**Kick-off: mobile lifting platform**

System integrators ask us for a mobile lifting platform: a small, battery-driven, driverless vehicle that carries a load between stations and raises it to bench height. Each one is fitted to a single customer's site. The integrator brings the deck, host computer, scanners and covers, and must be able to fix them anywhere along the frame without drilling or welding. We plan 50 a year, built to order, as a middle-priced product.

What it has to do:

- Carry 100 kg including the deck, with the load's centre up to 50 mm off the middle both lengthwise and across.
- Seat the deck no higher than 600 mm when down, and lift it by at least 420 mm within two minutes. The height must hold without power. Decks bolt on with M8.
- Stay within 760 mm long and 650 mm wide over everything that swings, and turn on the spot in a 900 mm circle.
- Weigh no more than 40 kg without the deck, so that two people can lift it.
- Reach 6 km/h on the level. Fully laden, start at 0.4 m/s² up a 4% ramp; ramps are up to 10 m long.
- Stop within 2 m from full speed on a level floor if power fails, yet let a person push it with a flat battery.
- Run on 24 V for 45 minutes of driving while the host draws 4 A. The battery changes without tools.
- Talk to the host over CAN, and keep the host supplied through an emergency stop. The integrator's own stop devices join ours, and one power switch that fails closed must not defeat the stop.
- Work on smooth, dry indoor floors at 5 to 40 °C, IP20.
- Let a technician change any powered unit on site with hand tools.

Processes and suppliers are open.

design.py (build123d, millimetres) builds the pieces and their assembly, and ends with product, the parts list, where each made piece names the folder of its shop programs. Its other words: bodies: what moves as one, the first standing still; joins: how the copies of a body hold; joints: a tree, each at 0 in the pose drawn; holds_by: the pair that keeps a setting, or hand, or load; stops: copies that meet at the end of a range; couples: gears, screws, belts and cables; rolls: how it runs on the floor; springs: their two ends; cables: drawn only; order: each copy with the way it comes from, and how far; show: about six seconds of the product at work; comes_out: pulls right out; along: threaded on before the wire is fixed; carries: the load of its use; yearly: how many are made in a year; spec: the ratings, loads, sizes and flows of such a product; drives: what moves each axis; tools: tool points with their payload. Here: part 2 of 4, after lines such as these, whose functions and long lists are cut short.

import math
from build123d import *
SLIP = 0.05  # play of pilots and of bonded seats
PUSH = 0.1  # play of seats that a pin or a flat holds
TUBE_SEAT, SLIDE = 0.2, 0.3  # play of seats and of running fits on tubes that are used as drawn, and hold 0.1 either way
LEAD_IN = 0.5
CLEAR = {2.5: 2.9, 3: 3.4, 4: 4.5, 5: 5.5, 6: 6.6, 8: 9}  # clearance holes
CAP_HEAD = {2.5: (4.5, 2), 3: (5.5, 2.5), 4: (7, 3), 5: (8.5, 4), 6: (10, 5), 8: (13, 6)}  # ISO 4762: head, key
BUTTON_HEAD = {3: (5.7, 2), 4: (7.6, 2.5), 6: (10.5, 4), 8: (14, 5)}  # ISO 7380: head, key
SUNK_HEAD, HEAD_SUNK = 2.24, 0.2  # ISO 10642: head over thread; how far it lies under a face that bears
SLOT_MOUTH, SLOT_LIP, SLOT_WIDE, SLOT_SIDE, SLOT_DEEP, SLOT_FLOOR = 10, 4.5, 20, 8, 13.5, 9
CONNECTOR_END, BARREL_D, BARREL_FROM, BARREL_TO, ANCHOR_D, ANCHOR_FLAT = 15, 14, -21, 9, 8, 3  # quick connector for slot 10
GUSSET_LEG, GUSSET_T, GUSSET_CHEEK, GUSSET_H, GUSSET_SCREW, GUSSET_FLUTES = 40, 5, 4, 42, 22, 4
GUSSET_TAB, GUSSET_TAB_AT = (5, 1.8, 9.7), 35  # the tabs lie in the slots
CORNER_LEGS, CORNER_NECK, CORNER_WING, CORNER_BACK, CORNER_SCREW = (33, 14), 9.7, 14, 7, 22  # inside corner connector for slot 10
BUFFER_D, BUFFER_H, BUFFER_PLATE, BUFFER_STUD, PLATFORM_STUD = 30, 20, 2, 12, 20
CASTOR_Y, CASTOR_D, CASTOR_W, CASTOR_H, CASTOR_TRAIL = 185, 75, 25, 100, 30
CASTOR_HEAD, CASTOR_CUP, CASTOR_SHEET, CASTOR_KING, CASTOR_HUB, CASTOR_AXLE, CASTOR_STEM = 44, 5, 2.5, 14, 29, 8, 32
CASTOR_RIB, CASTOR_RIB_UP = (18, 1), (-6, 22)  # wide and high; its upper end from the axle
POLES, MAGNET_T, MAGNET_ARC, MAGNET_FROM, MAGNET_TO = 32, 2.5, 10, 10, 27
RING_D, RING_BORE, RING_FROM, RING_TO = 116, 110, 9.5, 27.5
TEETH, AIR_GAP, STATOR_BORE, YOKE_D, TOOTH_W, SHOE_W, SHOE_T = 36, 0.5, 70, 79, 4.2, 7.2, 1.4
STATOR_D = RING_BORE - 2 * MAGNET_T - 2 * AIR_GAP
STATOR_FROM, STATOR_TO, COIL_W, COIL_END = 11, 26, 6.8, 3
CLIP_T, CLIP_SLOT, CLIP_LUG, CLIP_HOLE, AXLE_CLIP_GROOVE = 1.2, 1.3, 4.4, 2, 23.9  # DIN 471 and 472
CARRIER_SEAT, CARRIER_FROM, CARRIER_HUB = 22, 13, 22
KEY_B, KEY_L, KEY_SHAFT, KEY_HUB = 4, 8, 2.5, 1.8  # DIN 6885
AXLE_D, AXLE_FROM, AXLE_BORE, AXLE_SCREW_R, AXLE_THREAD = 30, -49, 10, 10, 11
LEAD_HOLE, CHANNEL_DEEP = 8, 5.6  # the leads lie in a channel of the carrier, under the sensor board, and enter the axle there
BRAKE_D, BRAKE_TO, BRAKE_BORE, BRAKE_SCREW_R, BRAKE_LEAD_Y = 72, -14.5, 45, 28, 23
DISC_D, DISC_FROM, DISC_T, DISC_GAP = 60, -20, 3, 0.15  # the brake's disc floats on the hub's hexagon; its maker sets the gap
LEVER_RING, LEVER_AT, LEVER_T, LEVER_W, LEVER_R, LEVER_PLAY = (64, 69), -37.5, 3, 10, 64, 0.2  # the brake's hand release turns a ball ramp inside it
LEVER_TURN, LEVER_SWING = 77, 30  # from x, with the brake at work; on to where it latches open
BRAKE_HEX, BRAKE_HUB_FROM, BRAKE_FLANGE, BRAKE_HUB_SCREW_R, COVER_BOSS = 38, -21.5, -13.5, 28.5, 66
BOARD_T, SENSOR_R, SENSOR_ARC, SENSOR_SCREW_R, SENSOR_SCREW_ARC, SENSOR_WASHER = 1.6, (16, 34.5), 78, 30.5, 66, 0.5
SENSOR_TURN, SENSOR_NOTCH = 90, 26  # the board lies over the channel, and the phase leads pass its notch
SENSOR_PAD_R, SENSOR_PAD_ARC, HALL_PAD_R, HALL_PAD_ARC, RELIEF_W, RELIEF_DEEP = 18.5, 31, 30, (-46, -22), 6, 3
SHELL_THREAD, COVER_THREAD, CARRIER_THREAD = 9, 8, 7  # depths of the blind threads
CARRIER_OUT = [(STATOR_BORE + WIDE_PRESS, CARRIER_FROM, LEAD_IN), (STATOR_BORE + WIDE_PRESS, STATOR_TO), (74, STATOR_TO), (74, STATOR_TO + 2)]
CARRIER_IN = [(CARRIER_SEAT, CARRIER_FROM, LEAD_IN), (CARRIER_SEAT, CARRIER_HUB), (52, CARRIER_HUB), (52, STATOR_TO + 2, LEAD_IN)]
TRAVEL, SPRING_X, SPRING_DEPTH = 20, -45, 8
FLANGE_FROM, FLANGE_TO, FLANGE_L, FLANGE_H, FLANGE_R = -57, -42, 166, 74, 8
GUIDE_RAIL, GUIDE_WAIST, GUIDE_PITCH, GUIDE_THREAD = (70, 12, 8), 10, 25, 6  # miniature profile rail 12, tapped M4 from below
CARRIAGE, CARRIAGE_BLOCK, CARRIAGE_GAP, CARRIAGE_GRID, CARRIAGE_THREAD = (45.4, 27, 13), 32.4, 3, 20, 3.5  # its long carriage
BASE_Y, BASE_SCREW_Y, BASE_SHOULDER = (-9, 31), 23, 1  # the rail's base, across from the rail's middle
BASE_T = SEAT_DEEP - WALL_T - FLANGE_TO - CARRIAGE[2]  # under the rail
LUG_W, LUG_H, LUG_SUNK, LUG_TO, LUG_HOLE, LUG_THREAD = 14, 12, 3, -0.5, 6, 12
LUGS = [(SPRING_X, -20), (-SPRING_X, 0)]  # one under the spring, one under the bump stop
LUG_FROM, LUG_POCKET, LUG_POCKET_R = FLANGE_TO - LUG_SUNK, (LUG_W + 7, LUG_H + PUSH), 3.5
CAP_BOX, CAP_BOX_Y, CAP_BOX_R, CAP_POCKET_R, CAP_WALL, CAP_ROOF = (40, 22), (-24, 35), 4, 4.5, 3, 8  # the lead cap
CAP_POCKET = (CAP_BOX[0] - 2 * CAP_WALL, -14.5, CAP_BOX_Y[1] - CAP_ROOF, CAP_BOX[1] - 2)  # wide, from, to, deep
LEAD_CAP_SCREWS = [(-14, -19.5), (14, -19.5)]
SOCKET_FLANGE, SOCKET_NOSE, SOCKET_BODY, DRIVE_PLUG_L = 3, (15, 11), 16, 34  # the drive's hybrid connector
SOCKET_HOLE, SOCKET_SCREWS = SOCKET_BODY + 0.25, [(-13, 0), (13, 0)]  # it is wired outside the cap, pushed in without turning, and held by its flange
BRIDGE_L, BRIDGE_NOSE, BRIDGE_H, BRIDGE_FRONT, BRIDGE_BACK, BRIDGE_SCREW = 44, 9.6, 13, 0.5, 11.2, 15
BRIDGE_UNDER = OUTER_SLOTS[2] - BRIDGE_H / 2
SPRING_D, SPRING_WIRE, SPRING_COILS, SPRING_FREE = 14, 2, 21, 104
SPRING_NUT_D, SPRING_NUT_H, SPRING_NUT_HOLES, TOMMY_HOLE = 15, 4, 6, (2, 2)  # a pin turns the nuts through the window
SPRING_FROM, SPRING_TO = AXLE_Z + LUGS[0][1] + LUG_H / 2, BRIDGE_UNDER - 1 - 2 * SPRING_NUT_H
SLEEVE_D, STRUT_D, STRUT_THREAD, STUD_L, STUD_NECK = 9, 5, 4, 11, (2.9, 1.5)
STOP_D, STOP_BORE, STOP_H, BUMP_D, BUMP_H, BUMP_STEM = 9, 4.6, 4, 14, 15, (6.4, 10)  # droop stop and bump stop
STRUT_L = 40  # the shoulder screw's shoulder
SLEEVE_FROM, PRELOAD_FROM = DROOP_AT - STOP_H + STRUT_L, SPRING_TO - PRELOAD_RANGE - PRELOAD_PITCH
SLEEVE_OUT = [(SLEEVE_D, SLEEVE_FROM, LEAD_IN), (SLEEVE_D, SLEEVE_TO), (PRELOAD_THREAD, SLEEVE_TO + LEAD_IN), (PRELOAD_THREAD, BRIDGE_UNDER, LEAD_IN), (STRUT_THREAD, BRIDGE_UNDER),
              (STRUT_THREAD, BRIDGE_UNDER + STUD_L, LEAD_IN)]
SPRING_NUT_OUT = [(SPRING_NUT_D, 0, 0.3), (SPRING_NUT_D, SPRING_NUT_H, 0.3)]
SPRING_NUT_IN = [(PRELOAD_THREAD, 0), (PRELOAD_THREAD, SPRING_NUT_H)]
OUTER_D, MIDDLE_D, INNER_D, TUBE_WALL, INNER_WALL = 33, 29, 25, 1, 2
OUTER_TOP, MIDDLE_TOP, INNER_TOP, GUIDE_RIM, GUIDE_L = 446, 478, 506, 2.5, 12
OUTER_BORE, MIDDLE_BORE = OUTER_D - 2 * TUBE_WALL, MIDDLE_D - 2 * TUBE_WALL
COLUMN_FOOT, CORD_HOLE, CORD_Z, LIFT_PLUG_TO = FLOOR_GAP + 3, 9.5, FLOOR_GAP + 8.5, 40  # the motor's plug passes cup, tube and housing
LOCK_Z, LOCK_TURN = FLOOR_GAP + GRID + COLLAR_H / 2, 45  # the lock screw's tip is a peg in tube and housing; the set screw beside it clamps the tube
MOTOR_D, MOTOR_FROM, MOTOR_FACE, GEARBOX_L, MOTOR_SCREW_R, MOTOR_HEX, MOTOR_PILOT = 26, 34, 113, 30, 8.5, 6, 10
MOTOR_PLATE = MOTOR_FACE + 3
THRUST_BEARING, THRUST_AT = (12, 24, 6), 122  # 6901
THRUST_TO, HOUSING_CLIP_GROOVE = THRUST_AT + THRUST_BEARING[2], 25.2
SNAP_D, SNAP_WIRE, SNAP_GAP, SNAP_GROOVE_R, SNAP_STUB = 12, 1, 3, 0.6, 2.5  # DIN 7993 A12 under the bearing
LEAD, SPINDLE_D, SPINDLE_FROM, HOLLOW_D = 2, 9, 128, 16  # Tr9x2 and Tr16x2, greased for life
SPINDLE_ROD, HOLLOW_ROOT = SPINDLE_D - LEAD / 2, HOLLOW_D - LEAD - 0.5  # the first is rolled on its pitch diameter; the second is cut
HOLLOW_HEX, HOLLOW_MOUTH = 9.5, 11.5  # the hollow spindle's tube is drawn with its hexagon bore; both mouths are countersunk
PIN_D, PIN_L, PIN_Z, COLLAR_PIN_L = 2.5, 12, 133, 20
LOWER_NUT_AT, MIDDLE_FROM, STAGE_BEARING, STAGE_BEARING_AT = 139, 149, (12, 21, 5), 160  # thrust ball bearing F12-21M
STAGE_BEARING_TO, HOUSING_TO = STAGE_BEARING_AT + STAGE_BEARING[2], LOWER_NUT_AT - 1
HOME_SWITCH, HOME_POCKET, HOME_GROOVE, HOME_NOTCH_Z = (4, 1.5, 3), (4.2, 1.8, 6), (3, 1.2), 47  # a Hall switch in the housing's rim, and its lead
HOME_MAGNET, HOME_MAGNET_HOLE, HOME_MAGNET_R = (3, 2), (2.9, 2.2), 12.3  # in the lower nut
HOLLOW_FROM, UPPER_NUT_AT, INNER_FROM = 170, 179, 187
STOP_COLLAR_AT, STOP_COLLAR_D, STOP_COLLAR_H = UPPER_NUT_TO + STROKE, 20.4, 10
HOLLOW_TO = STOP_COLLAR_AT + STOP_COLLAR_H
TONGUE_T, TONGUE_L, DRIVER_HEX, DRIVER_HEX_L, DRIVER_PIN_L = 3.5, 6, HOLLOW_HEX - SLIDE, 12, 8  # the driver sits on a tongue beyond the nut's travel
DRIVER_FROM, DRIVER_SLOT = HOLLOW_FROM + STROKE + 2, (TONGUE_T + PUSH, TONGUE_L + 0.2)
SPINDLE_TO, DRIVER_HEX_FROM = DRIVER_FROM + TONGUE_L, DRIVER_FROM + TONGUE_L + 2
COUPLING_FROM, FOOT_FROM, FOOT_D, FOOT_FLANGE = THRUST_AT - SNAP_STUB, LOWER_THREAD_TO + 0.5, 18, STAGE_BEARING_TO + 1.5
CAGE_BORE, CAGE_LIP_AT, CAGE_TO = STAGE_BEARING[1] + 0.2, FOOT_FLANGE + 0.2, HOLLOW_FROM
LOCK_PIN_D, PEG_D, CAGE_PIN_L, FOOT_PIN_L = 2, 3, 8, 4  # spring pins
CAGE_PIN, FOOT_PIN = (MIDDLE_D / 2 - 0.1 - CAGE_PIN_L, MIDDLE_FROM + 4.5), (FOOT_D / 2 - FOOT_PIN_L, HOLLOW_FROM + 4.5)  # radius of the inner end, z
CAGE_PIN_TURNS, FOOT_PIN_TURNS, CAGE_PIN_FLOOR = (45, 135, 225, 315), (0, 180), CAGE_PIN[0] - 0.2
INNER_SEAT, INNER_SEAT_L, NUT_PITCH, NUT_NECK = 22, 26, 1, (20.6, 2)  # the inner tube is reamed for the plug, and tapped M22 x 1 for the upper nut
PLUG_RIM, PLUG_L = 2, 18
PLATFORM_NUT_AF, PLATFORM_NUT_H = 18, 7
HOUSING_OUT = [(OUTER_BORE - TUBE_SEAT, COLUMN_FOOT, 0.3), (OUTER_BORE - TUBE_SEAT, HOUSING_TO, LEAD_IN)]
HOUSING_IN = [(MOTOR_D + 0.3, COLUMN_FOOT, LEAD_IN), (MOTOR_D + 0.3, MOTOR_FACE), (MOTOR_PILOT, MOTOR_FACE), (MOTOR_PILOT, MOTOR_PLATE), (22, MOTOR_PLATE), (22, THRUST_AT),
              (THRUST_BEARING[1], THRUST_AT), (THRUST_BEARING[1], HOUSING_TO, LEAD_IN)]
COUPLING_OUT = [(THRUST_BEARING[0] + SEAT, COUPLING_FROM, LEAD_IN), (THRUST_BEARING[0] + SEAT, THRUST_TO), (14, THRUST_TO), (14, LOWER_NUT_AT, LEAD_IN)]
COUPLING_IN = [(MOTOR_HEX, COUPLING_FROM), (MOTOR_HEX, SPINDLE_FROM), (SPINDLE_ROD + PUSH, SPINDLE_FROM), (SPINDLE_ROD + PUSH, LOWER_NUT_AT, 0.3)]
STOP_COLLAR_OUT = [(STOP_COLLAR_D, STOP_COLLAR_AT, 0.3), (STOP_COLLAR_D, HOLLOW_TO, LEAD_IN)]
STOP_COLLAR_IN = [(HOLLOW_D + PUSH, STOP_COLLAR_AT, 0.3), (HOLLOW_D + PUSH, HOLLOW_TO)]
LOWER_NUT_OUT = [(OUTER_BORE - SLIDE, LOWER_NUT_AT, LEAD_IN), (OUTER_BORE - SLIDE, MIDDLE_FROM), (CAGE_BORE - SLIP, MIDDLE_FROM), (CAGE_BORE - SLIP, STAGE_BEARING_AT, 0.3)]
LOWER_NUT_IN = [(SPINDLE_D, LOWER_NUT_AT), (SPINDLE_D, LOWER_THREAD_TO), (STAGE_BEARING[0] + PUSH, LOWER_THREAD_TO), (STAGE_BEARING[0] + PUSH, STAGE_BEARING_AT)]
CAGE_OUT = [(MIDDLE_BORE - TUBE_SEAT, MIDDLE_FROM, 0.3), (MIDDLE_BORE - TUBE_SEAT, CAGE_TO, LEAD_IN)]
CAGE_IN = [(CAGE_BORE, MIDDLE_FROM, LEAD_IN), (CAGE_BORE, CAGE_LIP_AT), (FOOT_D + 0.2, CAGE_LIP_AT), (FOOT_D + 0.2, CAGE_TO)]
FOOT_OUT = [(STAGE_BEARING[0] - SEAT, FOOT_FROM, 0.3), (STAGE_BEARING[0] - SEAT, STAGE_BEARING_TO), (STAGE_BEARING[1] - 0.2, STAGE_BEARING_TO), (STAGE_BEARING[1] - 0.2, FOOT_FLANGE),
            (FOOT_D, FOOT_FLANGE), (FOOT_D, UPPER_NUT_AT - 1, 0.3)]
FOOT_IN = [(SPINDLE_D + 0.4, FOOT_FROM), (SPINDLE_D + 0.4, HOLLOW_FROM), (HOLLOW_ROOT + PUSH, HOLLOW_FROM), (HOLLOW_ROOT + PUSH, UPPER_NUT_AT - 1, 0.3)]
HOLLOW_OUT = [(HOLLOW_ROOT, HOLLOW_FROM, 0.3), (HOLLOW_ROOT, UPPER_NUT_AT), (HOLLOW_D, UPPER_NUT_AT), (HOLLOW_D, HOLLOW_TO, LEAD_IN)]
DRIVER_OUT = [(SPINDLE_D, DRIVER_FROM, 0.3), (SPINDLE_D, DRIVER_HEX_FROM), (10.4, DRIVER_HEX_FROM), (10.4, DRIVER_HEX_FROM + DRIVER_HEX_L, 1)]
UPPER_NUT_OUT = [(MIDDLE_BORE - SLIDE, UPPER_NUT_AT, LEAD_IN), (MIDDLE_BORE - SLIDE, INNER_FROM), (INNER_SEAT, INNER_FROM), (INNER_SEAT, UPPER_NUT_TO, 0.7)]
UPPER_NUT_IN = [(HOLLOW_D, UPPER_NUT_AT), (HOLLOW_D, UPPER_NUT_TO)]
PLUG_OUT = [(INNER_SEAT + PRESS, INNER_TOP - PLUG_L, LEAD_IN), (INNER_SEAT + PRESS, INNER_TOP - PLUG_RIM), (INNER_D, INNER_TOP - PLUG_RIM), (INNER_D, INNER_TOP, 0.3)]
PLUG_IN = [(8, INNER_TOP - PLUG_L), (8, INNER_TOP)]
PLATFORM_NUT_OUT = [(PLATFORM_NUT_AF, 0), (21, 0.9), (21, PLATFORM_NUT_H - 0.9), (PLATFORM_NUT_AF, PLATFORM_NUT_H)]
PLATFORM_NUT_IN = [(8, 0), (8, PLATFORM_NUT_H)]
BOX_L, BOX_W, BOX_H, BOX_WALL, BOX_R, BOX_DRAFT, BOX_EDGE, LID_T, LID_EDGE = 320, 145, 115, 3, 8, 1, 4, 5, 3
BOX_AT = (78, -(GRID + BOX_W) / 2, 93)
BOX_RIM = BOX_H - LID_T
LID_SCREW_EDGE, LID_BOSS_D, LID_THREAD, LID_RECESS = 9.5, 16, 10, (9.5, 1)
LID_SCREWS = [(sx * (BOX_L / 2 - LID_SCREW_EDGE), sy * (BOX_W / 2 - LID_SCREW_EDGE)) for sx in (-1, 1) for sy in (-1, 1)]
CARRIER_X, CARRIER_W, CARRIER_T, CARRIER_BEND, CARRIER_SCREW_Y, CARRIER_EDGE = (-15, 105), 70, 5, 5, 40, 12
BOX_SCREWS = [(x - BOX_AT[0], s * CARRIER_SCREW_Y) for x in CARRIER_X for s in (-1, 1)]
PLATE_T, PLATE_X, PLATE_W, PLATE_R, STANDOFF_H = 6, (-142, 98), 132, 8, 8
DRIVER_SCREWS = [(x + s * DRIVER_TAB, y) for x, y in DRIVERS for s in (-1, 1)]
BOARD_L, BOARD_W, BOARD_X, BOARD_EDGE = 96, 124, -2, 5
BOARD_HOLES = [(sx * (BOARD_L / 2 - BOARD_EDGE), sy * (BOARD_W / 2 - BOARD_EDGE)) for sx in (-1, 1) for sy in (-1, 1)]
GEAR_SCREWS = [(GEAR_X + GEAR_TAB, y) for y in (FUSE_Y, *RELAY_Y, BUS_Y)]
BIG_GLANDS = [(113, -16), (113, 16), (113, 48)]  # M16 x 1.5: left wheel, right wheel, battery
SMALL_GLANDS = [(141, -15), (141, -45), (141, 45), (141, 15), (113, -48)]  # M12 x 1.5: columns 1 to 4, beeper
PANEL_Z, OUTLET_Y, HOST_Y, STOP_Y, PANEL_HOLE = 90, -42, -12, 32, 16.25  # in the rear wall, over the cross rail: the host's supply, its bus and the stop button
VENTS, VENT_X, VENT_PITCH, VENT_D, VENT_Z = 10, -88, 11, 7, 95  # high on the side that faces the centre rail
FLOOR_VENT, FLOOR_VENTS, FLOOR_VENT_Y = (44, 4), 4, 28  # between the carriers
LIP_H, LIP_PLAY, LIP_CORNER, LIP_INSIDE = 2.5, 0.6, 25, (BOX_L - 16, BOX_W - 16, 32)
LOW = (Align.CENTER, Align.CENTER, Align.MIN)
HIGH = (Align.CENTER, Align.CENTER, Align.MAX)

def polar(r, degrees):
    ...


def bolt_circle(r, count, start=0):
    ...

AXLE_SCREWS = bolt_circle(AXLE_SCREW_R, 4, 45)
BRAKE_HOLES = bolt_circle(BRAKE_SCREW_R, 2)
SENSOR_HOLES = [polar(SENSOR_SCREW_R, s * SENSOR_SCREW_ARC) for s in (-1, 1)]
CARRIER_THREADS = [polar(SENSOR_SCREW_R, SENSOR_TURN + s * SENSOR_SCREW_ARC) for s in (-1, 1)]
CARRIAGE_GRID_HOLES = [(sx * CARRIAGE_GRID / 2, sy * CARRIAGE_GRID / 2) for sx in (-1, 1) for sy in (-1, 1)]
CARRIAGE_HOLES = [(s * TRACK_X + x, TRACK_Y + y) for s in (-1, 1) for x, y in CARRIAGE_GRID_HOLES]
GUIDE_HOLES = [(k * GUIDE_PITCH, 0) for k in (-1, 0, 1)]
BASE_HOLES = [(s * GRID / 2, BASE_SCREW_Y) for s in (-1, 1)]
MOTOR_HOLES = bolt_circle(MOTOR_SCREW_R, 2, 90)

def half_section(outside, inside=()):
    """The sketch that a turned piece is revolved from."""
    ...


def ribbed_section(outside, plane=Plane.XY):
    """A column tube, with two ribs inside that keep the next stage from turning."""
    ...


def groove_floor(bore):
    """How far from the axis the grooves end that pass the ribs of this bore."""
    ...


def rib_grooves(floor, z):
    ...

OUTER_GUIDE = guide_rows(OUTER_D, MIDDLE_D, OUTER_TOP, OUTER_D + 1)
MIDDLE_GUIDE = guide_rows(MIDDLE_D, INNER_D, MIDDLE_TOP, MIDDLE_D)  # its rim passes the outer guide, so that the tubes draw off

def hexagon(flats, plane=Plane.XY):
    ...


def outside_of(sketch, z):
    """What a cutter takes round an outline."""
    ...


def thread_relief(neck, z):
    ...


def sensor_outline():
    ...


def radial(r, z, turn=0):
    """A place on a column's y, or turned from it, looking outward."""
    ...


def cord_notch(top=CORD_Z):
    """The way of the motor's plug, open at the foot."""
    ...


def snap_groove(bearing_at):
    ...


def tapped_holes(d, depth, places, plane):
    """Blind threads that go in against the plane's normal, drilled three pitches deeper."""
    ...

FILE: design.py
RELIEFS = [(SENSOR_PAD_R, SENSOR_TURN - SENSOR_PAD_ARC, SENSOR_TURN + SENSOR_PAD_ARC), (HALL_PAD_R, SENSOR_TURN - HALL_PAD_ARC[1], SENSOR_TURN - HALL_PAD_ARC[0])]


def make_stator_carrier():
    with BuildPart() as carrier:
        revolve(half_section(CARRIER_OUT, CARRIER_IN), axis=Axis.Z)
        with BuildSketch(Plane.XY.offset(CARRIER_FROM)):
            Rectangle(KEY_B, CARRIER_SEAT / 2 + KEY_HUB, align=(Align.CENTER, Align.MAX))
        extrude(amount=CARRIER_HUB - CARRIER_FROM, mode=Mode.SUBTRACT)
        with BuildSketch(Plane.XY.offset(CARRIER_FROM)):  # room for the sensor cable's cores, and for the joints of the Hall leads
            for r, start, end in RELIEFS:
                with BuildLine():
                    pads = CenterArc((0, 0), r, start, end - start)
                SlotArc(pads, RELIEF_W)
        extrude(amount=RELIEF_DEEP, mode=Mode.SUBTRACT)
        with Locations((0, 0, CARRIER_FROM)):  # the leads' channel
            Box(LEAD_HOLE, STATOR_BORE, CHANNEL_DEEP, align=(Align.CENTER, Align.MIN, Align.MIN), mode=Mode.SUBTRACT)
        add(tapped_holes(3, CARRIER_THREAD, CARRIER_THREADS, Plane((0, 0, CARRIER_FROM), x_dir=(-1, 0, 0), z_dir=(0, 0, -1))), mode=Mode.SUBTRACT)
    return carrier.part


def make_sensor_board():
    with BuildPart() as board:
        extrude(sensor_outline(), amount=BOARD_T)
        with Locations(*SENSOR_HOLES):
            Hole(3.2 / 2)
    return board.part


FLANGE_HOLES = [(AXLE_BORE, [(0, 0)]), (CLEAR[5], [*AXLE_SCREWS, *BRAKE_HOLES, (0, BRAKE_LEAD_Y)]), (CLEAR[6], LUGS), (CLEAR[3], CARRIAGE_HOLES)]


def make_flange_plate():
    with BuildPart() as flange:
        with BuildSketch(Plane.XY.offset(FLANGE_FROM)):
            RectangleRounded(FLANGE_L, FLANGE_H, FLANGE_R)
        extrude(amount=FLANGE_TO - FLANGE_FROM)
        with Locations((0, 0, FLANGE_TO)):  # the axle's pilot
            Cylinder(AXLE_D / 2, FLANGE_TO - AXLE_FROM, align=HIGH, mode=Mode.SUBTRACT)
            Cone(AXLE_D / 2, AXLE_D / 2 + LEAD_IN, LEAD_IN, align=HIGH, mode=Mode.SUBTRACT)
        with BuildSketch(Plane.XY.offset(LUG_FROM)):  # the pockets that carry and clock the lugs
            with Locations(*LUGS):
                RectangleRounded(*LUG_POCKET, LUG_POCKET_R)
        extrude(amount=LUG_SUNK, mode=Mode.SUBTRACT)
        for d, places in (*FLANGE_HOLES, (4, LEAD_CAP_SCREWS)):
            with Locations(*places):
                Hole(d / 2)
    return flange.part


def make_rail_base():
    """Lies in a seat of the wall and carries a rail in its groove; z = 0 under the rail, x along it."""
    with BuildPart() as base:
        with Locations((0, BASE_Y[0], -BASE_T)):
            Box(GUIDE_RAIL[0], BASE_Y[1] - BASE_Y[0], BASE_T + BASE_SHOULDER, align=(Align.CENTER, Align.MIN, Align.MIN))
        Box(GUIDE_RAIL[0], GUIDE_RAIL[1] + SLIP, BASE_SHOULDER, align=LOW, mode=Mode.SUBTRACT)
        with Locations(*BASE_HOLES):
            Hole(CLEAR[6] / 2)
        with Locations(*[Location((x, y, -BASE_T), (180, 0, 0)) for x, y in GUIDE_HOLES]):
            CounterSinkHole(CLEAR[4] / 2, SUNK_HEAD * 4 / 2 + HEAD_SUNK, counter_sink_angle=90)
    return base.part


def make_spring_lug():
    with BuildPart() as lug:
        with Locations((0, 0, LUG_FROM)):
            Box(LUG_W, LUG_H, LUG_TO - LUG_FROM, align=LOW)
        with Locations(Plane((0, 0, -SPRING_DEPTH), z_dir=(0, 1, 0))):
            Hole(LUG_HOLE / 2)
        add(tapped_holes(6, LUG_THREAD, [(0, 0)], -Plane.XY.offset(LUG_FROM)), mode=Mode.SUBTRACT)
    return lug.part


def make_spring_bridge():
    """A T-bar in the wall's upper outer slot, across the window; z = 0 on the wall's face."""
    with BuildPart() as bridge:
        with Locations((0, 0, -BRIDGE_BACK)):
            Box(BRIDGE_L, BRIDGE_H, BRIDGE_BACK - SLOT_LIP, align=LOW)
            Box(BRIDGE_L, BRIDGE_NOSE, BRIDGE_BACK - BRIDGE_FRONT, align=LOW)
        with GridLocations(2 * BRIDGE_SCREW, 0, 2, 1):
            Hole(6 / 2)
        with Locations(Plane((0, 0, -SPRING_DEPTH), z_dir=(0, 1, 0))):
            Hole(4 / 2)
    return bridge.part


def make_spring_guide():
    """With the shoulder screw it holds nuts, spring, lug and droop stop together as a strut, which its stud screws into the bridge."""
    with BuildPart() as guide:
        revolve(half_section(SLEEVE_OUT), axis=Axis.Z)
        extrude(thread_relief(STUD_NECK[0], BRIDGE_UNDER), amount=STUD_NECK[1], mode=Mode.SUBTRACT)
        add(tapped_holes(STRUT_THREAD, STUD_L, [(0, 0)], -Plane.XY.offset(SLEEVE_FROM)), mode=Mode.SUBTRACT)
    return guide.part


def make_spring_nut():
    d, deep = TOMMY_HOLE
    with BuildPart() as nut:
        revolve(half_section(SPRING_NUT_OUT, SPRING_NUT_IN), axis=Axis.Z)
        with Locations(*[radial(SPRING_NUT_D / 2 - deep, SPRING_NUT_H / 2, 360 * k / SPRING_NUT_HOLES) for k in range(SPRING_NUT_HOLES)]):
            Cylinder(d / 2, deep, align=LOW, mode=Mode.SUBTRACT)
    return nut.part


def make_spring():
    with BuildPart() as spring:
        Cylinder(SPRING_D / 2, SPRING_TO - SPRING_FROM, align=LOW)
        Hole(SPRING_D / 2 - SPRING_WIRE)
    return spring.part


def make_lead_cap():
    """Covers the axle's end, where the leads end in the drive's socket; z = 0 on the flange plate."""
    wide, start, end, deep = CAP_POCKET
    with BuildPart() as cap:
        with BuildSketch():
            with Locations((0, CAP_BOX_Y[0])):
                RectangleRounded(CAP_BOX[0], CAP_BOX_Y[1] - CAP_BOX_Y[0], CAP_BOX_R, align=(Align.CENTER, Align.MIN))
        extrude(amount=-CAP_BOX[1])
        with BuildSketch():
            with Locations((0, start)):
                RectangleRounded(wide, end - start, CAP_POCKET_R, align=(Align.CENTER, Align.MIN))
        extrude(amount=-deep, mode=Mode.SUBTRACT)
        with Locations(*LEAD_CAP_SCREWS):
            Hole(CLEAR[4] / 2)
        with BuildSketch(Plane((0, CAP_BOX_Y[1], -CAP_BOX[1] / 2), x_dir=(1, 0, 0), z_dir=(0, 1, 0))):  # the socket's hole and its two M3
            Circle(SOCKET_HOLE / 2)
            with Locations(*SOCKET_SCREWS):
                Circle(3 / 2)
        extrude(amount=-CAP_ROOF - CAP_POCKET_R, mode=Mode.SUBTRACT)
    return cap.part


# ======== Lift column


def make_outer_tube():
    with BuildPart() as tube:
        extrude(ribbed_section(OUTER_D, Plane.XY.offset(COLUMN_FOOT)), amount=OUTER_TOP - GUIDE_RIM - COLUMN_FOOT)
        extrude(cord_notch(), amount=-OUTER_D, mode=Mode.SUBTRACT)
        with Locations(radial(0, LOCK_Z, LOCK_TURN)):
            Cylinder(CLEAR[4] / 2, OUTER_D, align=LOW, mode=Mode.SUBTRACT)
    return tube.part


def make_middle_tube():
    with BuildPart() as tube:
        extrude(ribbed_section(MIDDLE_D, Plane.XY.offset(MIDDLE_FROM)), amount=MIDDLE_TOP - GUIDE_RIM - MIDDLE_FROM)
        with Locations(*[radial(*CAGE_PIN, turn) for turn in CAGE_PIN_TURNS]):
            Cylinder((PEG_D + TUBE_SEAT) / 2, MIDDLE_D, align=LOW, mode=Mode.SUBTRACT)
    return tube.part


def make_inner_tube():
    with BuildPart() as tube:
        with BuildSketch(Plane.XY.offset(INNER_FROM)):
            Circle(INNER_D / 2)
            Circle(INNER_D / 2 - INNER_WALL, mode=Mode.SUBTRACT)
        extrude(amount=INNER_TOP - PLUG_RIM - INNER_FROM)
        with Locations(Plane.XY.offset(INNER_TOP - PLUG_RIM), -Plane.XY.offset(INNER_FROM)):
            Cylinder(INNER_SEAT / 2, INNER_SEAT_L, align=HIGH, mode=Mode.SUBTRACT)
    return tube.part


def make_outer_guide():
    with BuildPart() as guide:
        revolve(half_section(*OUTER_GUIDE), axis=Axis.Z)
        extrude(rib_grooves(1, OUTER_TOP - GUIDE_RIM), amount=-GUIDE_L, mode=Mode.SUBTRACT)
    return guide.part


def make_middle_guide():
    with BuildPart() as guide:
        revolve(half_section(*MIDDLE_GUIDE), axis=Axis.Z)
        extrude(rib_grooves(1, MIDDLE_TOP - GUIDE_RIM), amount=-GUIDE_L, mode=Mode.SUBTRACT)
    return guide.part


def make_drive_housing():
    with BuildPart() as housing:
        revolve(half_section(HOUSING_OUT, HOUSING_IN), axis=Axis.Z)
        with Locations((0, 0, THRUST_TO)):  # circlip groove
            Cylinder(HOUSING_CLIP_GROOVE / 2, CLIP_SLOT, align=LOW, mode=Mode.SUBTRACT)
        extrude(rib_grooves(groove_floor(OUTER_BORE), COLUMN_FOOT), amount=HOUSING_TO - COLUMN_FOOT, mode=Mode.SUBTRACT)
        with Locations(*[(x, y, MOTOR_PLATE) for x, y in MOTOR_HOLES]):
            Hole(CLEAR[2.5] / 2)
        extrude(cord_notch(HOME_NOTCH_Z), amount=-OUTER_D, mode=Mode.SUBTRACT)
        for width, deep, length in (HOME_POCKET, (*HOME_GROOVE, HOUSING_TO - COLUMN_FOOT)):  # for the home switch and its lead
            with BuildSketch(Plane.XZ.offset(deep - HOUSING_OUT[0][0] / 2)):
                with Locations((0, HOUSING_TO)):
                    SlotOverall(2 * length, width, rotation=90)
            extrude(amount=-deep, mode=Mode.SUBTRACT)
        with Locations(radial(0, LOCK_Z, LOCK_TURN)):
            Cylinder(CLEAR[4] / 2, OUTER_D, align=LOW, mode=Mode.SUBTRACT)
    return housing.part


def make_coupling():
    with BuildPart() as coupling:
        revolve(half_section(COUPLING_OUT, COUPLING_IN), axis=Axis.Z)
        with BuildSketch(Plane.XY.offset(COUPLING_FROM)):
            RegularPolygon((MOTOR_HEX + PUSH) / 2, 6, major_radius=False)
        extrude(amount=SPINDLE_FROM - COUPLING_FROM, mode=Mode.SUBTRACT)
        add(snap_groove(THRUST_AT), mode=Mode.SUBTRACT)
        with Locations(Plane((0, 0, PIN_Z), z_dir=(1, 0, 0))):
            Hole(PIN_D / 2)
    return coupling.part


def make_spindle():
    with BuildPart() as spindle:
        revolve(half_section([(SPINDLE_ROD, SPINDLE_FROM), (SPINDLE_ROD, LOWER_NUT_AT), (SPINDLE_D, LOWER_NUT_AT), (SPINDLE_D, SPINDLE_TO)]), axis=Axis.Z)
        with BuildSketch(Plane.XY.offset(DRIVER_FROM)):  # the driver's tongue
            with GridLocations(TONGUE_T + SPINDLE_D, 0, 2, 1):
                Rectangle(SPINDLE_D, SPINDLE_D)
        extrude(amount=TONGUE_L, mode=Mode.SUBTRACT)
        with Locations(Plane((0, 0, PIN_Z), z_dir=(1, 0, 0))):
            Hole(PIN_D / 2)
        with Locations(Plane((0, 0, DRIVER_FROM + TONGUE_L / 2), z_dir=(1, 0, 0))):
            Hole(LOCK_PIN_D / 2)
    return spindle.part


def make_stop_collar():
    with BuildPart() as collar:
        revolve(half_section(STOP_COLLAR_OUT, STOP_COLLAR_IN), axis=Axis.Z)
        with Locations(radial(0, STOP_COLLAR_AT + STOP_COLLAR_H / 2)):
            Hole(PIN_D / 2)
    return collar.part

def make_lower_nut():
    with BuildPart() as nut:
        revolve(half_section(LOWER_NUT_OUT, LOWER_NUT_IN), axis=Axis.Z)
        extrude(rib_grooves(groove_floor(OUTER_BORE), LOWER_NUT_AT), amount=MIDDLE_FROM - LOWER_NUT_AT, mode=Mode.SUBTRACT)
        with Locations(*[radial(CAGE_PIN_FLOOR, CAGE_PIN[1], turn) for turn in CAGE_PIN_TURNS]):
            Cylinder(PEG_D / 2, MIDDLE_D, align=LOW, mode=Mode.SUBTRACT)
        with Locations((0, HOME_MAGNET_R, LOWER_NUT_AT)):
            Cylinder(HOME_MAGNET_HOLE[0] / 2, HOME_MAGNET_HOLE[1], align=LOW, mode=Mode.SUBTRACT)
    return nut.part


def make_bearing_cage():
    """Seats the middle tube on the lower nut, and shuts the thrust bearing and the foot's flange in under its lip."""
    with BuildPart() as cage:
        revolve(half_section(CAGE_OUT, CAGE_IN), axis=Axis.Z)
        extrude(rib_grooves(groove_floor(MIDDLE_BORE), MIDDLE_FROM), amount=CAGE_TO - MIDDLE_FROM, mode=Mode.SUBTRACT)
        with Locations(*[radial(*CAGE_PIN, turn) for turn in CAGE_PIN_TURNS]):
            Cylinder(PEG_D / 2, MIDDLE_D, align=LOW, mode=Mode.SUBTRACT)
    return cage.part


def make_spindle_driver():
    """Sits on the spindle's tongue, slides in the hollow spindle's smooth hexagon, and turns it."""
    with BuildPart() as driver:
        revolve(half_section(DRIVER_OUT), axis=Axis.Z)
        extrude(outside_of(hexagon(DRIVER_HEX), DRIVER_HEX_FROM), amount=DRIVER_HEX_L, mode=Mode.SUBTRACT)
        with Locations((0, 0, DRIVER_FROM)):
            Box(DRIVER_SLOT[0], 2 * SPINDLE_D, DRIVER_SLOT[1], align=LOW, mode=Mode.SUBTRACT)
        with Locations(Plane((0, 0, DRIVER_FROM + TONGUE_L / 2), z_dir=(1, 0, 0))):
            Hole(LOCK_PIN_D / 2)
    return driver.part


def make_spindle_foot():
    """Stands on the thrust bearing on the lower nut, and carries the hollow spindle."""
    with BuildPart() as foot:
        revolve(half_section(FOOT_OUT, FOOT_IN), axis=Axis.Z)
        with Locations(radial(*FOOT_PIN)):
            Hole(PEG_D / 2)
    return foot.part


def make_hollow_spindle():
    with BuildPart() as spindle:
        revolve(half_section(HOLLOW_OUT), axis=Axis.Z)
        extrude(hexagon(HOLLOW_HEX, Plane.XY.offset(HOLLOW_FROM)), amount=HOLLOW_TO - HOLLOW_FROM, mode=Mode.SUBTRACT)
        with Locations(Plane.XY.offset(HOLLOW_FROM), -Plane.XY.offset(HOLLOW_TO)):
            Cone(HOLLOW_MOUTH / 2, 0, HOLLOW_MOUTH / 2, align=LOW, mode=Mode.SUBTRACT)
        with Locations(radial(*FOOT_PIN)):
            Hole(PEG_D / 2)
        with Locations(radial(0, STOP_COLLAR_AT + STOP_COLLAR_H / 2)):
            Hole(PIN_D / 2)
    return spindle.part


def make_upper_nut():
    with BuildPart() as nut:
        revolve(half_section(UPPER_NUT_OUT, UPPER_NUT_IN), axis=Axis.Z)
        extrude(thread_relief(NUT_NECK[0], INNER_FROM), amount=NUT_NECK[1], mode=Mode.SUBTRACT)
        extrude(rib_grooves(groove_floor(MIDDLE_BORE), UPPER_NUT_AT), amount=INNER_FROM - UPPER_NUT_AT, mode=Mode.SUBTRACT)
    return nut.part


def make_top_plug():
    with BuildPart() as plug:
        revolve(half_section(PLUG_OUT, PLUG_IN), axis=Axis.Z)
    return plug.part


def make_platform_nut():
    with BuildPart() as nut:
        revolve(half_section(PLATFORM_NUT_OUT, PLATFORM_NUT_IN), axis=Axis.Z)
        with BuildSketch():
            RegularPolygon(PLATFORM_NUT_AF / 2, 6, major_radius=False)
        extrude(amount=PLATFORM_NUT_H, mode=Mode.INTERSECT)
    return nut.part


# ======== Control box


def box_wall(z, at, normal):
    """A plane on the box's drafted outside, this far along the wall."""
    half, along = (BOX_L / 2, Vector(0, at)) if normal.X else (BOX_W / 2, Vector(at, 0))
    slope = math.tan(math.radians(BOX_DRAFT))
    return Plane(normal * (half - (BOX_RIM - z) * slope) + along + Vector(0, 0, z), x_dir=Vector(0, 0, 1).cross(normal), z_dir=normal - Vector(0, 0, slope))


OUTLET_PANEL, HOST_PANEL, STOP_PANEL = (box_wall(PANEL_Z, y, Vector(1, 0, 0)) for y in (OUTLET_Y, HOST_Y, STOP_Y))
BOX_DRILLED = [*[(panel, PANEL_HOLE) for panel in (OUTLET_PANEL, HOST_PANEL, STOP_PANEL)],
               *[(box_wall(VENT_Z, VENT_X + VENT_PITCH * (k - (VENTS - 1) / 2), Vector(0, 1, 0)), VENT_D) for k in range(VENTS)]]


def box_room():
    with BuildPart() as room:
        with BuildSketch(Plane.XY.offset(BOX_RIM)):
            RectangleRounded(BOX_L - 2 * BOX_WALL, BOX_W - 2 * BOX_WALL, BOX_R - BOX_WALL)
        extrude(amount=BOX_WALL - BOX_RIM, taper=BOX_DRAFT)
        with Locations(*LID_SCREWS):  # the corner bosses
            Hole(LID_BOSS_D / 2)
    return room.part


def make_control_box():
    with BuildPart() as box:
        with BuildSketch(Plane.XY.offset(BOX_RIM)):
            RectangleRounded(BOX_L, BOX_W, BOX_R)
        extrude(amount=-BOX_RIM, taper=BOX_DRAFT)
        fillet(box.edges().group_by(Axis.Z)[0], BOX_EDGE)
        add(box_room(), mode=Mode.SUBTRACT)
        add(tapped_holes(4, LID_THREAD, LID_SCREWS, Plane.XY.offset(BOX_RIM)), mode=Mode.SUBTRACT)
        for d, places in ((CLEAR[4], BOX_SCREWS), (16.4, BIG_GLANDS), (12.4, SMALL_GLANDS)):
            with Locations(*places):
                Cylinder(d / 2, BOX_WALL, align=LOW, mode=Mode.SUBTRACT)
        with BuildSketch():  # air comes in under the mounting plate
            with Locations((sum(CARRIER_X) / 2 - BOX_AT[0], 0)):
                with GridLocations(VENT_PITCH, 2 * FLOOR_VENT_Y, FLOOR_VENTS, 2):
                    SlotOverall(*FLOOR_VENT, rotation=90)
        extrude(amount=BOX_WALL, mode=Mode.SUBTRACT)
        for plane, d in BOX_DRILLED:
            with Locations(plane):
                Cylinder(d / 2, 4 * BOX_WALL, mode=Mode.SUBTRACT)
    return box.part


def lip_outline():
    with BuildSketch() as lip:
        Rectangle(BOX_L - 2 * BOX_WALL - LIP_PLAY, BOX_W - 2 * BOX_WALL - LIP_PLAY)
        chamfer(lip.vertices(), LIP_CORNER)
    return lip.sketch


def make_box_lid():
    """z = 0 on the box's rim."""
    with BuildPart() as lid:
        with BuildSketch():
            RectangleRounded(BOX_L, BOX_W, BOX_R)
        extrude(amount=LID_T)
        fillet(lid.edges().group_by(Axis.Z)[-1], LID_EDGE)
        with BuildSketch():  # locating lip, clear of the bosses
            add(lip_outline())
            RectangleRounded(*LIP_INSIDE, mode=Mode.SUBTRACT)
        extrude(amount=-LIP_H)
        with Locations(*[(x, y, LID_T - LID_RECESS[1]) for x, y in LID_SCREWS]):
            Cylinder(LID_RECESS[0] / 2, LID_RECESS[1], align=LOW, mode=Mode.SUBTRACT)
            CounterSinkHole(CLEAR[4] / 2, SUNK_HEAD * 4 / 2, counter_sink_angle=90)
    return lid.part


PLATE_THREADS = {4: BOX_SCREWS + DRIVER_SCREWS + GEAR_SCREWS, 3: [(BOARD_X + x, y) for x, y in BOARD_HOLES]}


def plate_outline():
    with BuildSketch() as outline:
        with Locations((PLATE_X[0], 0)):
            RectangleRounded(PLATE_X[1] - PLATE_X[0], PLATE_W, PLATE_R, align=(Align.MIN, Align.CENTER))
    return outline.sketch


def make_mounting_plate():
    with BuildPart() as plate:
        extrude(plate_outline(), amount=PLATE_T)
        for d, places in PLATE_THREADS.items():
            with Locations(*places):
                Hole(d / 2)
    return plate.part


def make_control_board():
    with BuildPart() as board:
        Box(BOARD_L, BOARD_W, BOARD_T, align=LOW)
        with Locations(*BOARD_HOLES):
            Hole(3.2 / 2)
    return board.part


# ======== Bought parts


def hex_socket(key, top, deep):
    with BuildPart() as socket:
        with BuildSketch(Plane.XY.offset(top)):
            RegularPolygon(key / 2, 6, major_radius=False)
        extrude(amount=-deep)
    return socket.part


def make_cap_screw(d, length):
    head, key = CAP_HEAD[d]
    with BuildPart() as screw:
        revolve(half_section([(d, -length, 0.1 * d), (d, 0), (head, 0), (head, d, 0.08 * d)]), axis=Axis.Z)
        add(hex_socket(key, d, 0.55 * d), mode=Mode.SUBTRACT)
    return screw.part


def make_button_screw(d, length):
    head, key = BUTTON_HEAD[d]
    with BuildPart() as screw:
        revolve(half_section([(d, -length, 0.1 * d), (d, 0), (head, 0), (head, 0.1 * d), (0.85 * head, 0.33 * d), (1.25 * key, 0.55 * d)]), axis=Axis.Z)
        add(hex_socket(key, 0.55 * d, 0.35 * d), mode=Mode.SUBTRACT)
    return screw.part


def make_sunk_screw(d, length):
    with BuildPart() as screw:
        revolve(half_section([(d, -length, 0.1 * d), (d, -(SUNK_HEAD - 1) * d / 2), (SUNK_HEAD * d, 0)]), axis=Axis.Z)
        add(hex_socket(BUTTON_HEAD[d][1], 0, 0.45 * d), mode=Mode.SUBTRACT)
    return screw.part


def make_set_screw(d, length):
    with BuildPart() as screw:
        revolve(half_section([(d, -length, 0.6), (d, 0)]), axis=Axis.Z)
        add(hex_socket(d / 2, 0, d / 2), mode=Mode.SUBTRACT)
    return screw.part


def make_ring(bore, outside, length):
    with BuildPart() as ring:
        Cylinder(outside / 2, length, align=LOW)
        Hole(bore / 2)
    return ring.part


def make_hex_nut(d, flats, height, collar=0):
    with BuildPart() as nut:
        with BuildSketch():
            RegularPolygon(flats / 2, 6, major_radius=False)
        extrude(amount=height)
        if collar:
            Cylinder(0.46 * flats, height + collar, align=LOW)
        Hole(d / 2)
    return nut.part


def make_bearing(size):
    """Inner and outer ring."""
    bore, outside, width = size
    split = bore + 0.32 * (outside - bore)
    with BuildPart() as inner:
        revolve(half_section([(split, 0), (split, width)], [(bore, 0, 0.3), (bore, width, 0.3)]), axis=Axis.Z)
    with BuildPart() as outer:
        revolve(half_section([(outside, 0, 0.3), (outside, width, 0.3)], [(split + 0.2, 0), (split + 0.2, width)]), axis=Axis.Z)
    return inner.part, outer.part


def make_thrust_bearing(size):
    """The housing washer with the ball cage, and the shaft washer."""
    bore, outside, height = size
    with BuildPart() as lower:
        revolve(half_section([(outside, 0, 0.3), (outside, 0.3 * height), (outside - 1, 0.3 * height), (outside - 1, 0.7 * height)], [(bore + 0.2, 0), (bore + 0.2, 0.7 * height)]), axis=Axis.Z)
    with BuildPart() as upper:
        revolve(half_section([(outside - 0.2, 0.7 * height), (outside - 0.2, height)], [(bore, 0.7 * height), (bore, height, 0.3)]), axis=Axis.Z)
    return lower.part, upper.part


def guide_section(play):
    """The profile rail's section, with its two ball tracks."""
    half, waist, height = GUIDE_RAIL[1] / 2 + play, GUIDE_WAIST / 2 + play, GUIDE_RAIL[2]
    side = [(half, 0), (half, 0.45 * height), (waist, 0.58 * height), (waist, 0.68 * height), (half, 0.8 * height), (half, height + play)]
    with BuildSketch(Plane.YZ) as section:
        Polygon(*side, *[(-y, z) for y, z in reversed(side)], align=None)
    return section.sketch


def make_guide_rail():
    with BuildPart() as rail:
        extrude(guide_section(0), amount=GUIDE_RAIL[0] / 2, both=True)
        with Locations(*GUIDE_HOLES):
            Cylinder(4 / 2, GUIDE_THREAD, align=LOW, mode=Mode.SUBTRACT)
    return rail.part


def make_carriage():
    length, width, top = CARRIAGE
    with BuildPart() as carriage:
        with Locations((0, 0, CARRIAGE_GAP)):
            Box(CARRIAGE_BLOCK, width, top - CARRIAGE_GAP, align=LOW)
            Box(length, width - 0.8, top - CARRIAGE_GAP - 0.5, align=LOW)  # end caps
        extrude(guide_section(SLIP), amount=length / 2, both=True, mode=Mode.SUBTRACT)
        with Locations(*[(x, y, top) for x, y in CARRIAGE_GRID_HOLES]):
            Cylinder(3 / 2, CARRIAGE_THREAD, align=HIGH, mode=Mode.SUBTRACT)
    return carriage.part


def make_shoulder_screw():
    """z = 0 on the end of the shoulder; the thread points to -z."""
    with BuildPart() as screw:
        revolve(half_section([(STRUT_THREAD, -8, 0.4), (STRUT_THREAD, -2), (3, -2), (3, 0), (STRUT_D, 0), (STRUT_D, STRUT_L), (9, STRUT_L), (9, STRUT_L + 4, 0.4)]), axis=Axis.Z)
        add(hex_socket(2.5, STRUT_L + 4, 2), mode=Mode.SUBTRACT)
    return screw.part


def make_bump_stop():
    """z = 0 on its lug."""
    stem, length = BUMP_STEM
    with BuildPart() as stop:
        revolve(half_section([(stem, -length, 1), (stem, 0), (BUMP_D, 0), (BUMP_D, BUMP_H)]), axis=Axis.Z)
        fillet(stop.edges().group_by(Axis.Z)[-1], 1)
    return stop.part


def make_slot_nut(d):
    """For slot 10: its shoulders bear on z = 0, under the lips."""
    with BuildPart() as nut:
        with BuildSketch(Plane.YZ.offset(-8)):
            Polygon((-7.5, 0), (-7.5, -5), (-5, -7.5), (5, -7.5), (7.5, -5), (7.5, 0), (4.85, 0), (4.85, 1.8), (-4.85, 1.8), (-4.85, 0), align=None)
        extrude(amount=22)
        with Locations((11.4, 0, 2 + SLOT_LIP - SLOT_DEEP)):
            Sphere(2)  # the sprung ball, on the slot's floor
        Hole(d / 2)
    return nut.part


def make_gusset():
    with BuildPart() as gusset:
        with BuildSketch():
            Polygon((0, 0), (GUSSET_LEG, 0), (GUSSET_LEG, GUSSET_T), (GUSSET_T, GUSSET_LEG), (0, GUSSET_LEG), align=None)
        extrude(amount=GUSSET_H / 2, both=True)
        with Locations((GUSSET_T, GUSSET_T, 0)):
            Box(GUSSET_LEG, GUSSET_LEG, GUSSET_H - 2 * GUSSET_CHEEK, align=(Align.MIN, Align.MIN, Align.CENTER), mode=Mode.SUBTRACT)
        for k in range(GUSSET_FLUTES):  # flutes across both cheeks
            reach = 27 - 5.5 * k
            with Locations(*[Location((*polar(reach, 45), s * GUSSET_H / 2), (0, 0, -45)) for s in (-1, 1)]):
                Box(2 * reach - 12, 2.5, 2, mode=Mode.SUBTRACT)
        with Locations(Pos(GUSSET_TAB_AT, 0), Pos(0, GUSSET_TAB_AT) * Rot(0, 0, -90)):
            Box(*GUSSET_TAB, align=(Align.CENTER, Align.MAX, Align.CENTER))
        with Locations(Plane((GUSSET_SCREW, 0, 0), z_dir=(0, 1, 0)), Plane((0, GUSSET_SCREW, 0), z_dir=(1, 0, 0))):
            Hole(CLEAR[6] / 2)
    return gusset.part


def make_corner_connector():
    """An L that lies in two slots; the faces of their profiles are x = 0 and y = 0."""
    with BuildPart() as corner:
        for front, back, width in ((0.5, CORNER_BACK, CORNER_NECK), (SLOT_LIP, CORNER_BACK, CORNER_WING)):
            with BuildSketch():
                with Locations((-back, -back)):
                    Rectangle(CORNER_LEGS[0] + back, back - front, align=Align.MIN)
                    Rectangle(back - front, CORNER_LEGS[1] + back, align=Align.MIN)
                if width > SLOT_MOUTH:  # the wings stop short of the wall's lips
                    with Locations((-back, -SLOT_LIP)):
                        Rectangle(back, SLOT_LIP, align=Align.MIN, mode=Mode.SUBTRACT)
            extrude(amount=width / 2, both=True)
        with Locations(Plane((CORNER_SCREW, 0, 0), z_dir=(0, 1, 0))):
            Hole(6 / 2)
    return corner.part


def make_connector_barrel():
    """In the cross rail's coordinates, about the rail's axis."""
    with BuildPart() as barrel:
        with Locations(Plane.YZ.offset(BARREL_FROM)):
            Cylinder(BARREL_D / 2, BARREL_TO - BARREL_FROM, align=LOW)
            Cylinder(8 / 2, -BARREL_FROM, align=LOW, mode=Mode.SUBTRACT)
        with Locations(Plane.XZ):
            Hole(ANCHOR_D / 2 + SLIP)
    return barrel.part


def make_connector_anchor():
    """Its hammer head lies behind the lips of the wall, toward +y."""
    with BuildPart() as anchor:
        with Locations(Plane((0, -10, 0), z_dir=(0, 1, 0))):
            Cylinder(ANCHOR_D / 2, 10 + CONNECTOR_END + SLOT_LIP, align=LOW)
        with Locations((0, CONNECTOR_END + SLOT_LIP + 1.7, 0)):
            Box(10, 3.4, SLOT_WIDE - 1)
        with Locations((-ANCHOR_FLAT, 0, 0)):  # the set screw's notch
            Box(ANCHOR_D, 8.2, ANCHOR_D, align=(Align.MAX, Align.CENTER, Align.CENTER), mode=Mode.SUBTRACT)
    return anchor.part


def make_buffer_plate(stud):
    with BuildPart() as plate:
        revolve(half_section([(8, -stud, 1), (8, 0), (BUFFER_D - 0.6, 0), (BUFFER_D - 0.6, BUFFER_PLATE)]), axis=Axis.Z)
    return plate.part


def make_buffer_rubber():
    with BuildPart() as rubber:
        with Locations((0, 0, BUFFER_PLATE)):
            Cylinder(BUFFER_D / 2, BUFFER_H - 2 * BUFFER_PLATE, align=LOW)
    return rubber.part


def make_castor_head():
    under = -CASTOR_CUP - CASTOR_SHEET - 0.4
    with BuildPart() as head:
        revolve(half_section([(CASTOR_KING + 5, under - 2), (CASTOR_KING + 5, under), (CASTOR_KING, under), (CASTOR_KING, -CASTOR_CUP), (CASTOR_HEAD, -CASTOR_CUP),
                              (CASTOR_HEAD, 0, 1.5), (8, 0), (8, CASTOR_STEM, 1)]), axis=Axis.Z)
        with BuildSketch(Plane.XY.offset(under)):  # the stem is tightened here, between the fork's legs
            RegularPolygon(13 / 2, 6, major_radius=False)
        extrude(amount=-10)
    return head.part


def make_castor_fork():
    top, axle = -CASTOR_CUP - 0.2, Location((CASTOR_TRAIL, 0, CASTOR_D / 2 - CASTOR_H), (90, 0, 0))
    outside = CASTOR_HUB + 2 * CASTOR_SHEET
    with BuildPart() as fork:
        revolve(half_section([(CASTOR_HEAD - 4, top - 8), (CASTOR_HEAD + 1, top - 4), (CASTOR_HEAD + 1, top, 1.5)],
                             [(CASTOR_HUB, top - 8), (CASTOR_HUB, top - CASTOR_SHEET), (CASTOR_KING + 0.2, top - CASTOR_SHEET), (CASTOR_KING + 0.2, top)]), axis=Axis.Z)
        for s in (-1, 1):  # the legs trail back to the axle
            with BuildSketch(Plane.XZ.offset(s * (CASTOR_HUB + CASTOR_SHEET) / 2)) as leg:
                low = axle.position.Z - 11
                Polygon((-10, top - 4), (2, top - 20), (8, low + 16), (CASTOR_TRAIL - 8, low), (CASTOR_TRAIL + 14, low), (CASTOR_TRAIL + 6, top - 26), (13, top - 4), align=None)
                fillet(leg.vertices().filter_by_position(Axis.Y, low - 1, low + 20), 8)
            extrude(amount=CASTOR_SHEET / 2, both=True)
            with BuildSketch(Plane.XZ.offset(s * outside / 2)):  # a pressed rib runs up from the axle
                SlotCenterPoint((CASTOR_TRAIL + CASTOR_RIB_UP[0] / 2, axle.position.Z + CASTOR_RIB_UP[1] / 2), (CASTOR_TRAIL, axle.position.Z), CASTOR_RIB[0])
            extrude(amount=s * CASTOR_RIB[1], taper=30)
        with Locations(axle):
            Cylinder(CASTOR_AXLE / 2, outside)
        with BuildSketch(Plane(axle).offset(outside / 2), Plane(axle).offset(-outside / 2 - 5)):  # the axle's head and nut
            RegularPolygon(13 / 2, 6, major_radius=False)
        extrude(amount=5)
    return fork.part


def make_castor_wheel():
    tread, web = CASTOR_D - 16, CASTOR_W / 2 - 4
    with BuildPart() as wheel:
        with Locations(Location((CASTOR_TRAIL, 0, CASTOR_D / 2 - CASTOR_H), (90, 0, 0))):
            Cylinder(CASTOR_D / 2, CASTOR_W)
            fillet(wheel.edges().filter_by(GeomType.CIRCLE), CASTOR_W * 0.28)
            Cylinder(tread / 2, CASTOR_W, mode=Mode.SUBTRACT)
            Cylinder(tread / 2, 2 * web)
            Cylinder(tread / 2 - 5, CASTOR_W - 1)  # thread guards
            Cylinder(CASTOR_AXLE, CASTOR_HUB - 0.4)
            Hole(CASTOR_AXLE / 2 + 0.1)
    return wheel.part


def make_magnet():
    with BuildPart() as magnet:
        with BuildSketch(Plane.XZ):
            with Locations(((RING_BORE - SLIP) / 2, MAGNET_FROM)):
                Rectangle(MAGNET_T, MAGNET_TO - MAGNET_FROM, align=(Align.MAX, Align.MIN))
        revolve(axis=Axis.Z, revolution_arc=MAGNET_ARC)
    return magnet.part


def make_stator_core():
    with BuildPart() as core:
        with BuildSketch(Plane.XY.offset(STATOR_FROM)):
            Circle(YOKE_D / 2)
            with PolarLocations(STATOR_D / 2, TEETH):
                Rectangle((STATOR_D - STATOR_BORE) / 2, TOOTH_W, align=(Align.MAX, Align.CENTER))
                Rectangle(SHOE_T, SHOE_W, align=(Align.MAX, Align.CENTER))
            Circle(STATOR_D / 2, mode=Mode.INTERSECT)
            Circle(STATOR_BORE / 2, mode=Mode.SUBTRACT)
        extrude(amount=STATOR_TO - STATOR_FROM)
    return core.part


def make_stator_winding():
    stack, root = STATOR_TO - STATOR_FROM, YOKE_D / 2 + 0.5
    with BuildPart() as winding:
        with BuildSketch(*[Plane((*polar(root, a), (STATOR_FROM + STATOR_TO) / 2), x_dir=(0, 0, 1), z_dir=(*polar(1, a), 0)) for a in range(0, 360, 360 // TEETH)]):
            RectangleRounded(stack + 2 * COIL_END, COIL_W, 2.5)
            Rectangle(stack + 0.1, TOOTH_W + 0.1, mode=Mode.SUBTRACT)
        extrude(amount=STATOR_D / 2 - SHOE_T - root - 0.3)
        with BuildSketch(Plane.XY.offset(STATOR_FROM - COIL_END + 0.5)):  # the wires from coil to coil
            Circle(root + 1)
            Circle(root - 3, mode=Mode.SUBTRACT)
        extrude(amount=2)
    return winding.part


def lever_outline(turns, play=0):
    """The hand release's ring, with its arm in each of these places."""
    with BuildSketch(Plane.XY.offset(LEVER_AT - play)) as outline:
        Circle(LEVER_RING[1] / 2 + play)
        with Locations(*[Location((*polar(LEVER_R / 2, turn), 0), (0, 0, turn)) for turn in turns]):
            SlotOverall(LEVER_R, LEVER_W)
        Circle(LEVER_RING[0] / 2 - play, mode=Mode.SUBTRACT)
    return outline.sketch


def make_brake_lever():
    with BuildPart() as lever:
        extrude(lever_outline([LEVER_TURN]), amount=LEVER_T)
    return lever.part


def make_brake_body():
    """Coil body with its springs and armature, three spacers and the end plate, in one."""
    armature, plate = DISC_FROM - DISC_GAP, DISC_FROM + DISC_T + DISC_GAP
    with BuildPart() as body:
        revolve(half_section([(BRAKE_D, FLANGE_TO, LEAD_IN), (BRAKE_D, armature)],
                             [(AXLE_D + 1, FLANGE_TO), (AXLE_D + 1, BRAKE_HUB_FROM - 1), (BRAKE_BORE, BRAKE_HUB_FROM - 1), (BRAKE_BORE, armature)]), axis=Axis.Z)
        with Locations(*[(x, y, armature) for x, y in bolt_circle((BRAKE_D + DISC_D) / 4, 3, 90)]):
            Cylinder(2.5, plate - armature, align=LOW)
        revolve(half_section([(BRAKE_D, plate), (BRAKE_D, BRAKE_TO, LEAD_IN)], [(BRAKE_BORE, plate), (BRAKE_BORE, BRAKE_TO)]), axis=Axis.Z)
        with Locations(*[(x, y, FLANGE_TO) for x, y in BRAKE_HOLES]):
            Cylinder(5 / 2, 12, align=LOW, mode=Mode.SUBTRACT)
        extrude(lever_outline([LEVER_TURN + LEVER_SWING * k / 2 for k in range(3)], LEVER_PLAY), amount=LEVER_T + 2 * LEVER_PLAY, mode=Mode.SUBTRACT)
    return body.part


def make_brake_disc():
    with BuildPart() as disc:
        with Locations((0, 0, DISC_FROM)):
            Cylinder(DISC_D / 2, DISC_T, align=LOW)
        extrude(hexagon(BRAKE_HEX + PUSH, Plane.XY.offset(DISC_FROM)), amount=DISC_T, mode=Mode.SUBTRACT)
    return disc.part


def make_drive_socket():
    nose, length = SOCKET_NOSE
    with BuildPart() as socket:
        revolve(half_section([(SOCKET_BODY, -CAP_ROOF, LEAD_IN), (SOCKET_BODY, 0), (nose, 0), (nose, SOCKET_FLANGE + length, LEAD_IN)]), axis=Axis.Z)
        with BuildSketch():  # flange
            RectangleRounded(2 * SOCKET_SCREWS[1][0] + 7, SOCKET_BODY + 4, 6)
            with Locations(*SOCKET_SCREWS):
                Circle(CLEAR[3] / 2, mode=Mode.SUBTRACT)
        extrude(amount=SOCKET_FLANGE)
        with Locations((nose / 2, 0, SOCKET_FLANGE)):  # keyway
            Box(2, 2.2, length, align=LOW, mode=Mode.SUBTRACT)
    return socket.part


def make_drive_plug():
    nose, length = SOCKET_NOSE
    top = SOCKET_FLANGE + DRIVE_PLUG_L
    with BuildPart() as plug:
        revolve(half_section([(19, SOCKET_FLANGE, LEAD_IN), (19, top - 12), (13, top)], [(nose + PUSH, SOCKET_FLANGE), (nose + PUSH, SOCKET_FLANGE + length), (0, SOCKET_FLANGE + length)]), axis=Axis.Z)
        with Locations((nose / 2, 0, SOCKET_FLANGE + 1)):  # key
            Box(1.6, 2, length - 1, align=LOW)
    return plug.part


def make_axle_circlip():
    inner, width, gap, lug = AXLE_CLIP_GROOVE / 2, 3, 4.2, 4
    across = (gap + lug) / 2
    with BuildPart() as ring:
        with BuildSketch() as flat:
            with Locations((0, 0.2 * width)):
                Circle(inner + 0.8 * width)  # off centre: the ring thins toward its lugs
            with Locations((-across, -0.6 * inner), (across, -0.6 * inner)):
                Rectangle(lug, inner + CLIP_LUG, align=(Align.CENTER, Align.MAX))
            Circle(inner + CLIP_LUG, mode=Mode.INTERSECT)
            Circle(inner, mode=Mode.SUBTRACT)
            Rectangle(gap, inner + 2 * CLIP_LUG, align=(Align.CENTER, Align.MAX), mode=Mode.SUBTRACT)
            fillet(flat.vertices(), 0.15 * width)
            down = math.sqrt((inner + CLIP_LUG - CLIP_HOLE) ** 2 - across**2)
            with Locations((-across, -down), (across, -down)):
                Circle(CLIP_HOLE / 2, mode=Mode.SUBTRACT)  # for the pliers
        extrude(amount=CLIP_T)
    return ring.part


def make_housing_circlip():
    outer, width, gap = HOUSING_CLIP_GROOVE / 2, 2.6, 5.2
    reach, across = outer - CLIP_LUG + CLIP_HOLE, gap / 2 + CLIP_HOLE
    turn = math.asin(across / reach)
    with BuildPart() as ring:
        with BuildSketch() as flat:
            Circle(outer + width)
            with Locations((0, -0.2 * width)):
                Circle(outer - 0.8 * width, mode=Mode.SUBTRACT)
            with Locations(Location((0, 0, 0), (0, 0, math.degrees(turn)))):
                with Locations((-gap / 4, -outer)):
                    Rectangle(2 * CLIP_HOLE + gap / 2, 2 * CLIP_LUG)
            mirror(about=Plane.YZ)
            Circle(outer, mode=Mode.INTERSECT)
            Rectangle(gap, 2 * outer, align=(Align.CENTER, Align.MAX), mode=Mode.SUBTRACT)
            fillet(flat.vertices(), 0.2 * width)
            with Locations(*[(side * across, -reach * math.cos(turn)) for side in (-1, 1)]):
                Circle(CLIP_HOLE / 2, mode=Mode.SUBTRACT)
        extrude(amount=CLIP_T)
    return ring.part


def make_snap_ring():
    gap = math.degrees(2 * math.asin(SNAP_GAP / SNAP_D))
    with BuildPart() as ring:
        Torus(SNAP_D / 2, SNAP_WIRE / 2, major_angle=360 - gap, rotation=(0, 0, gap / 2))
    return ring.part
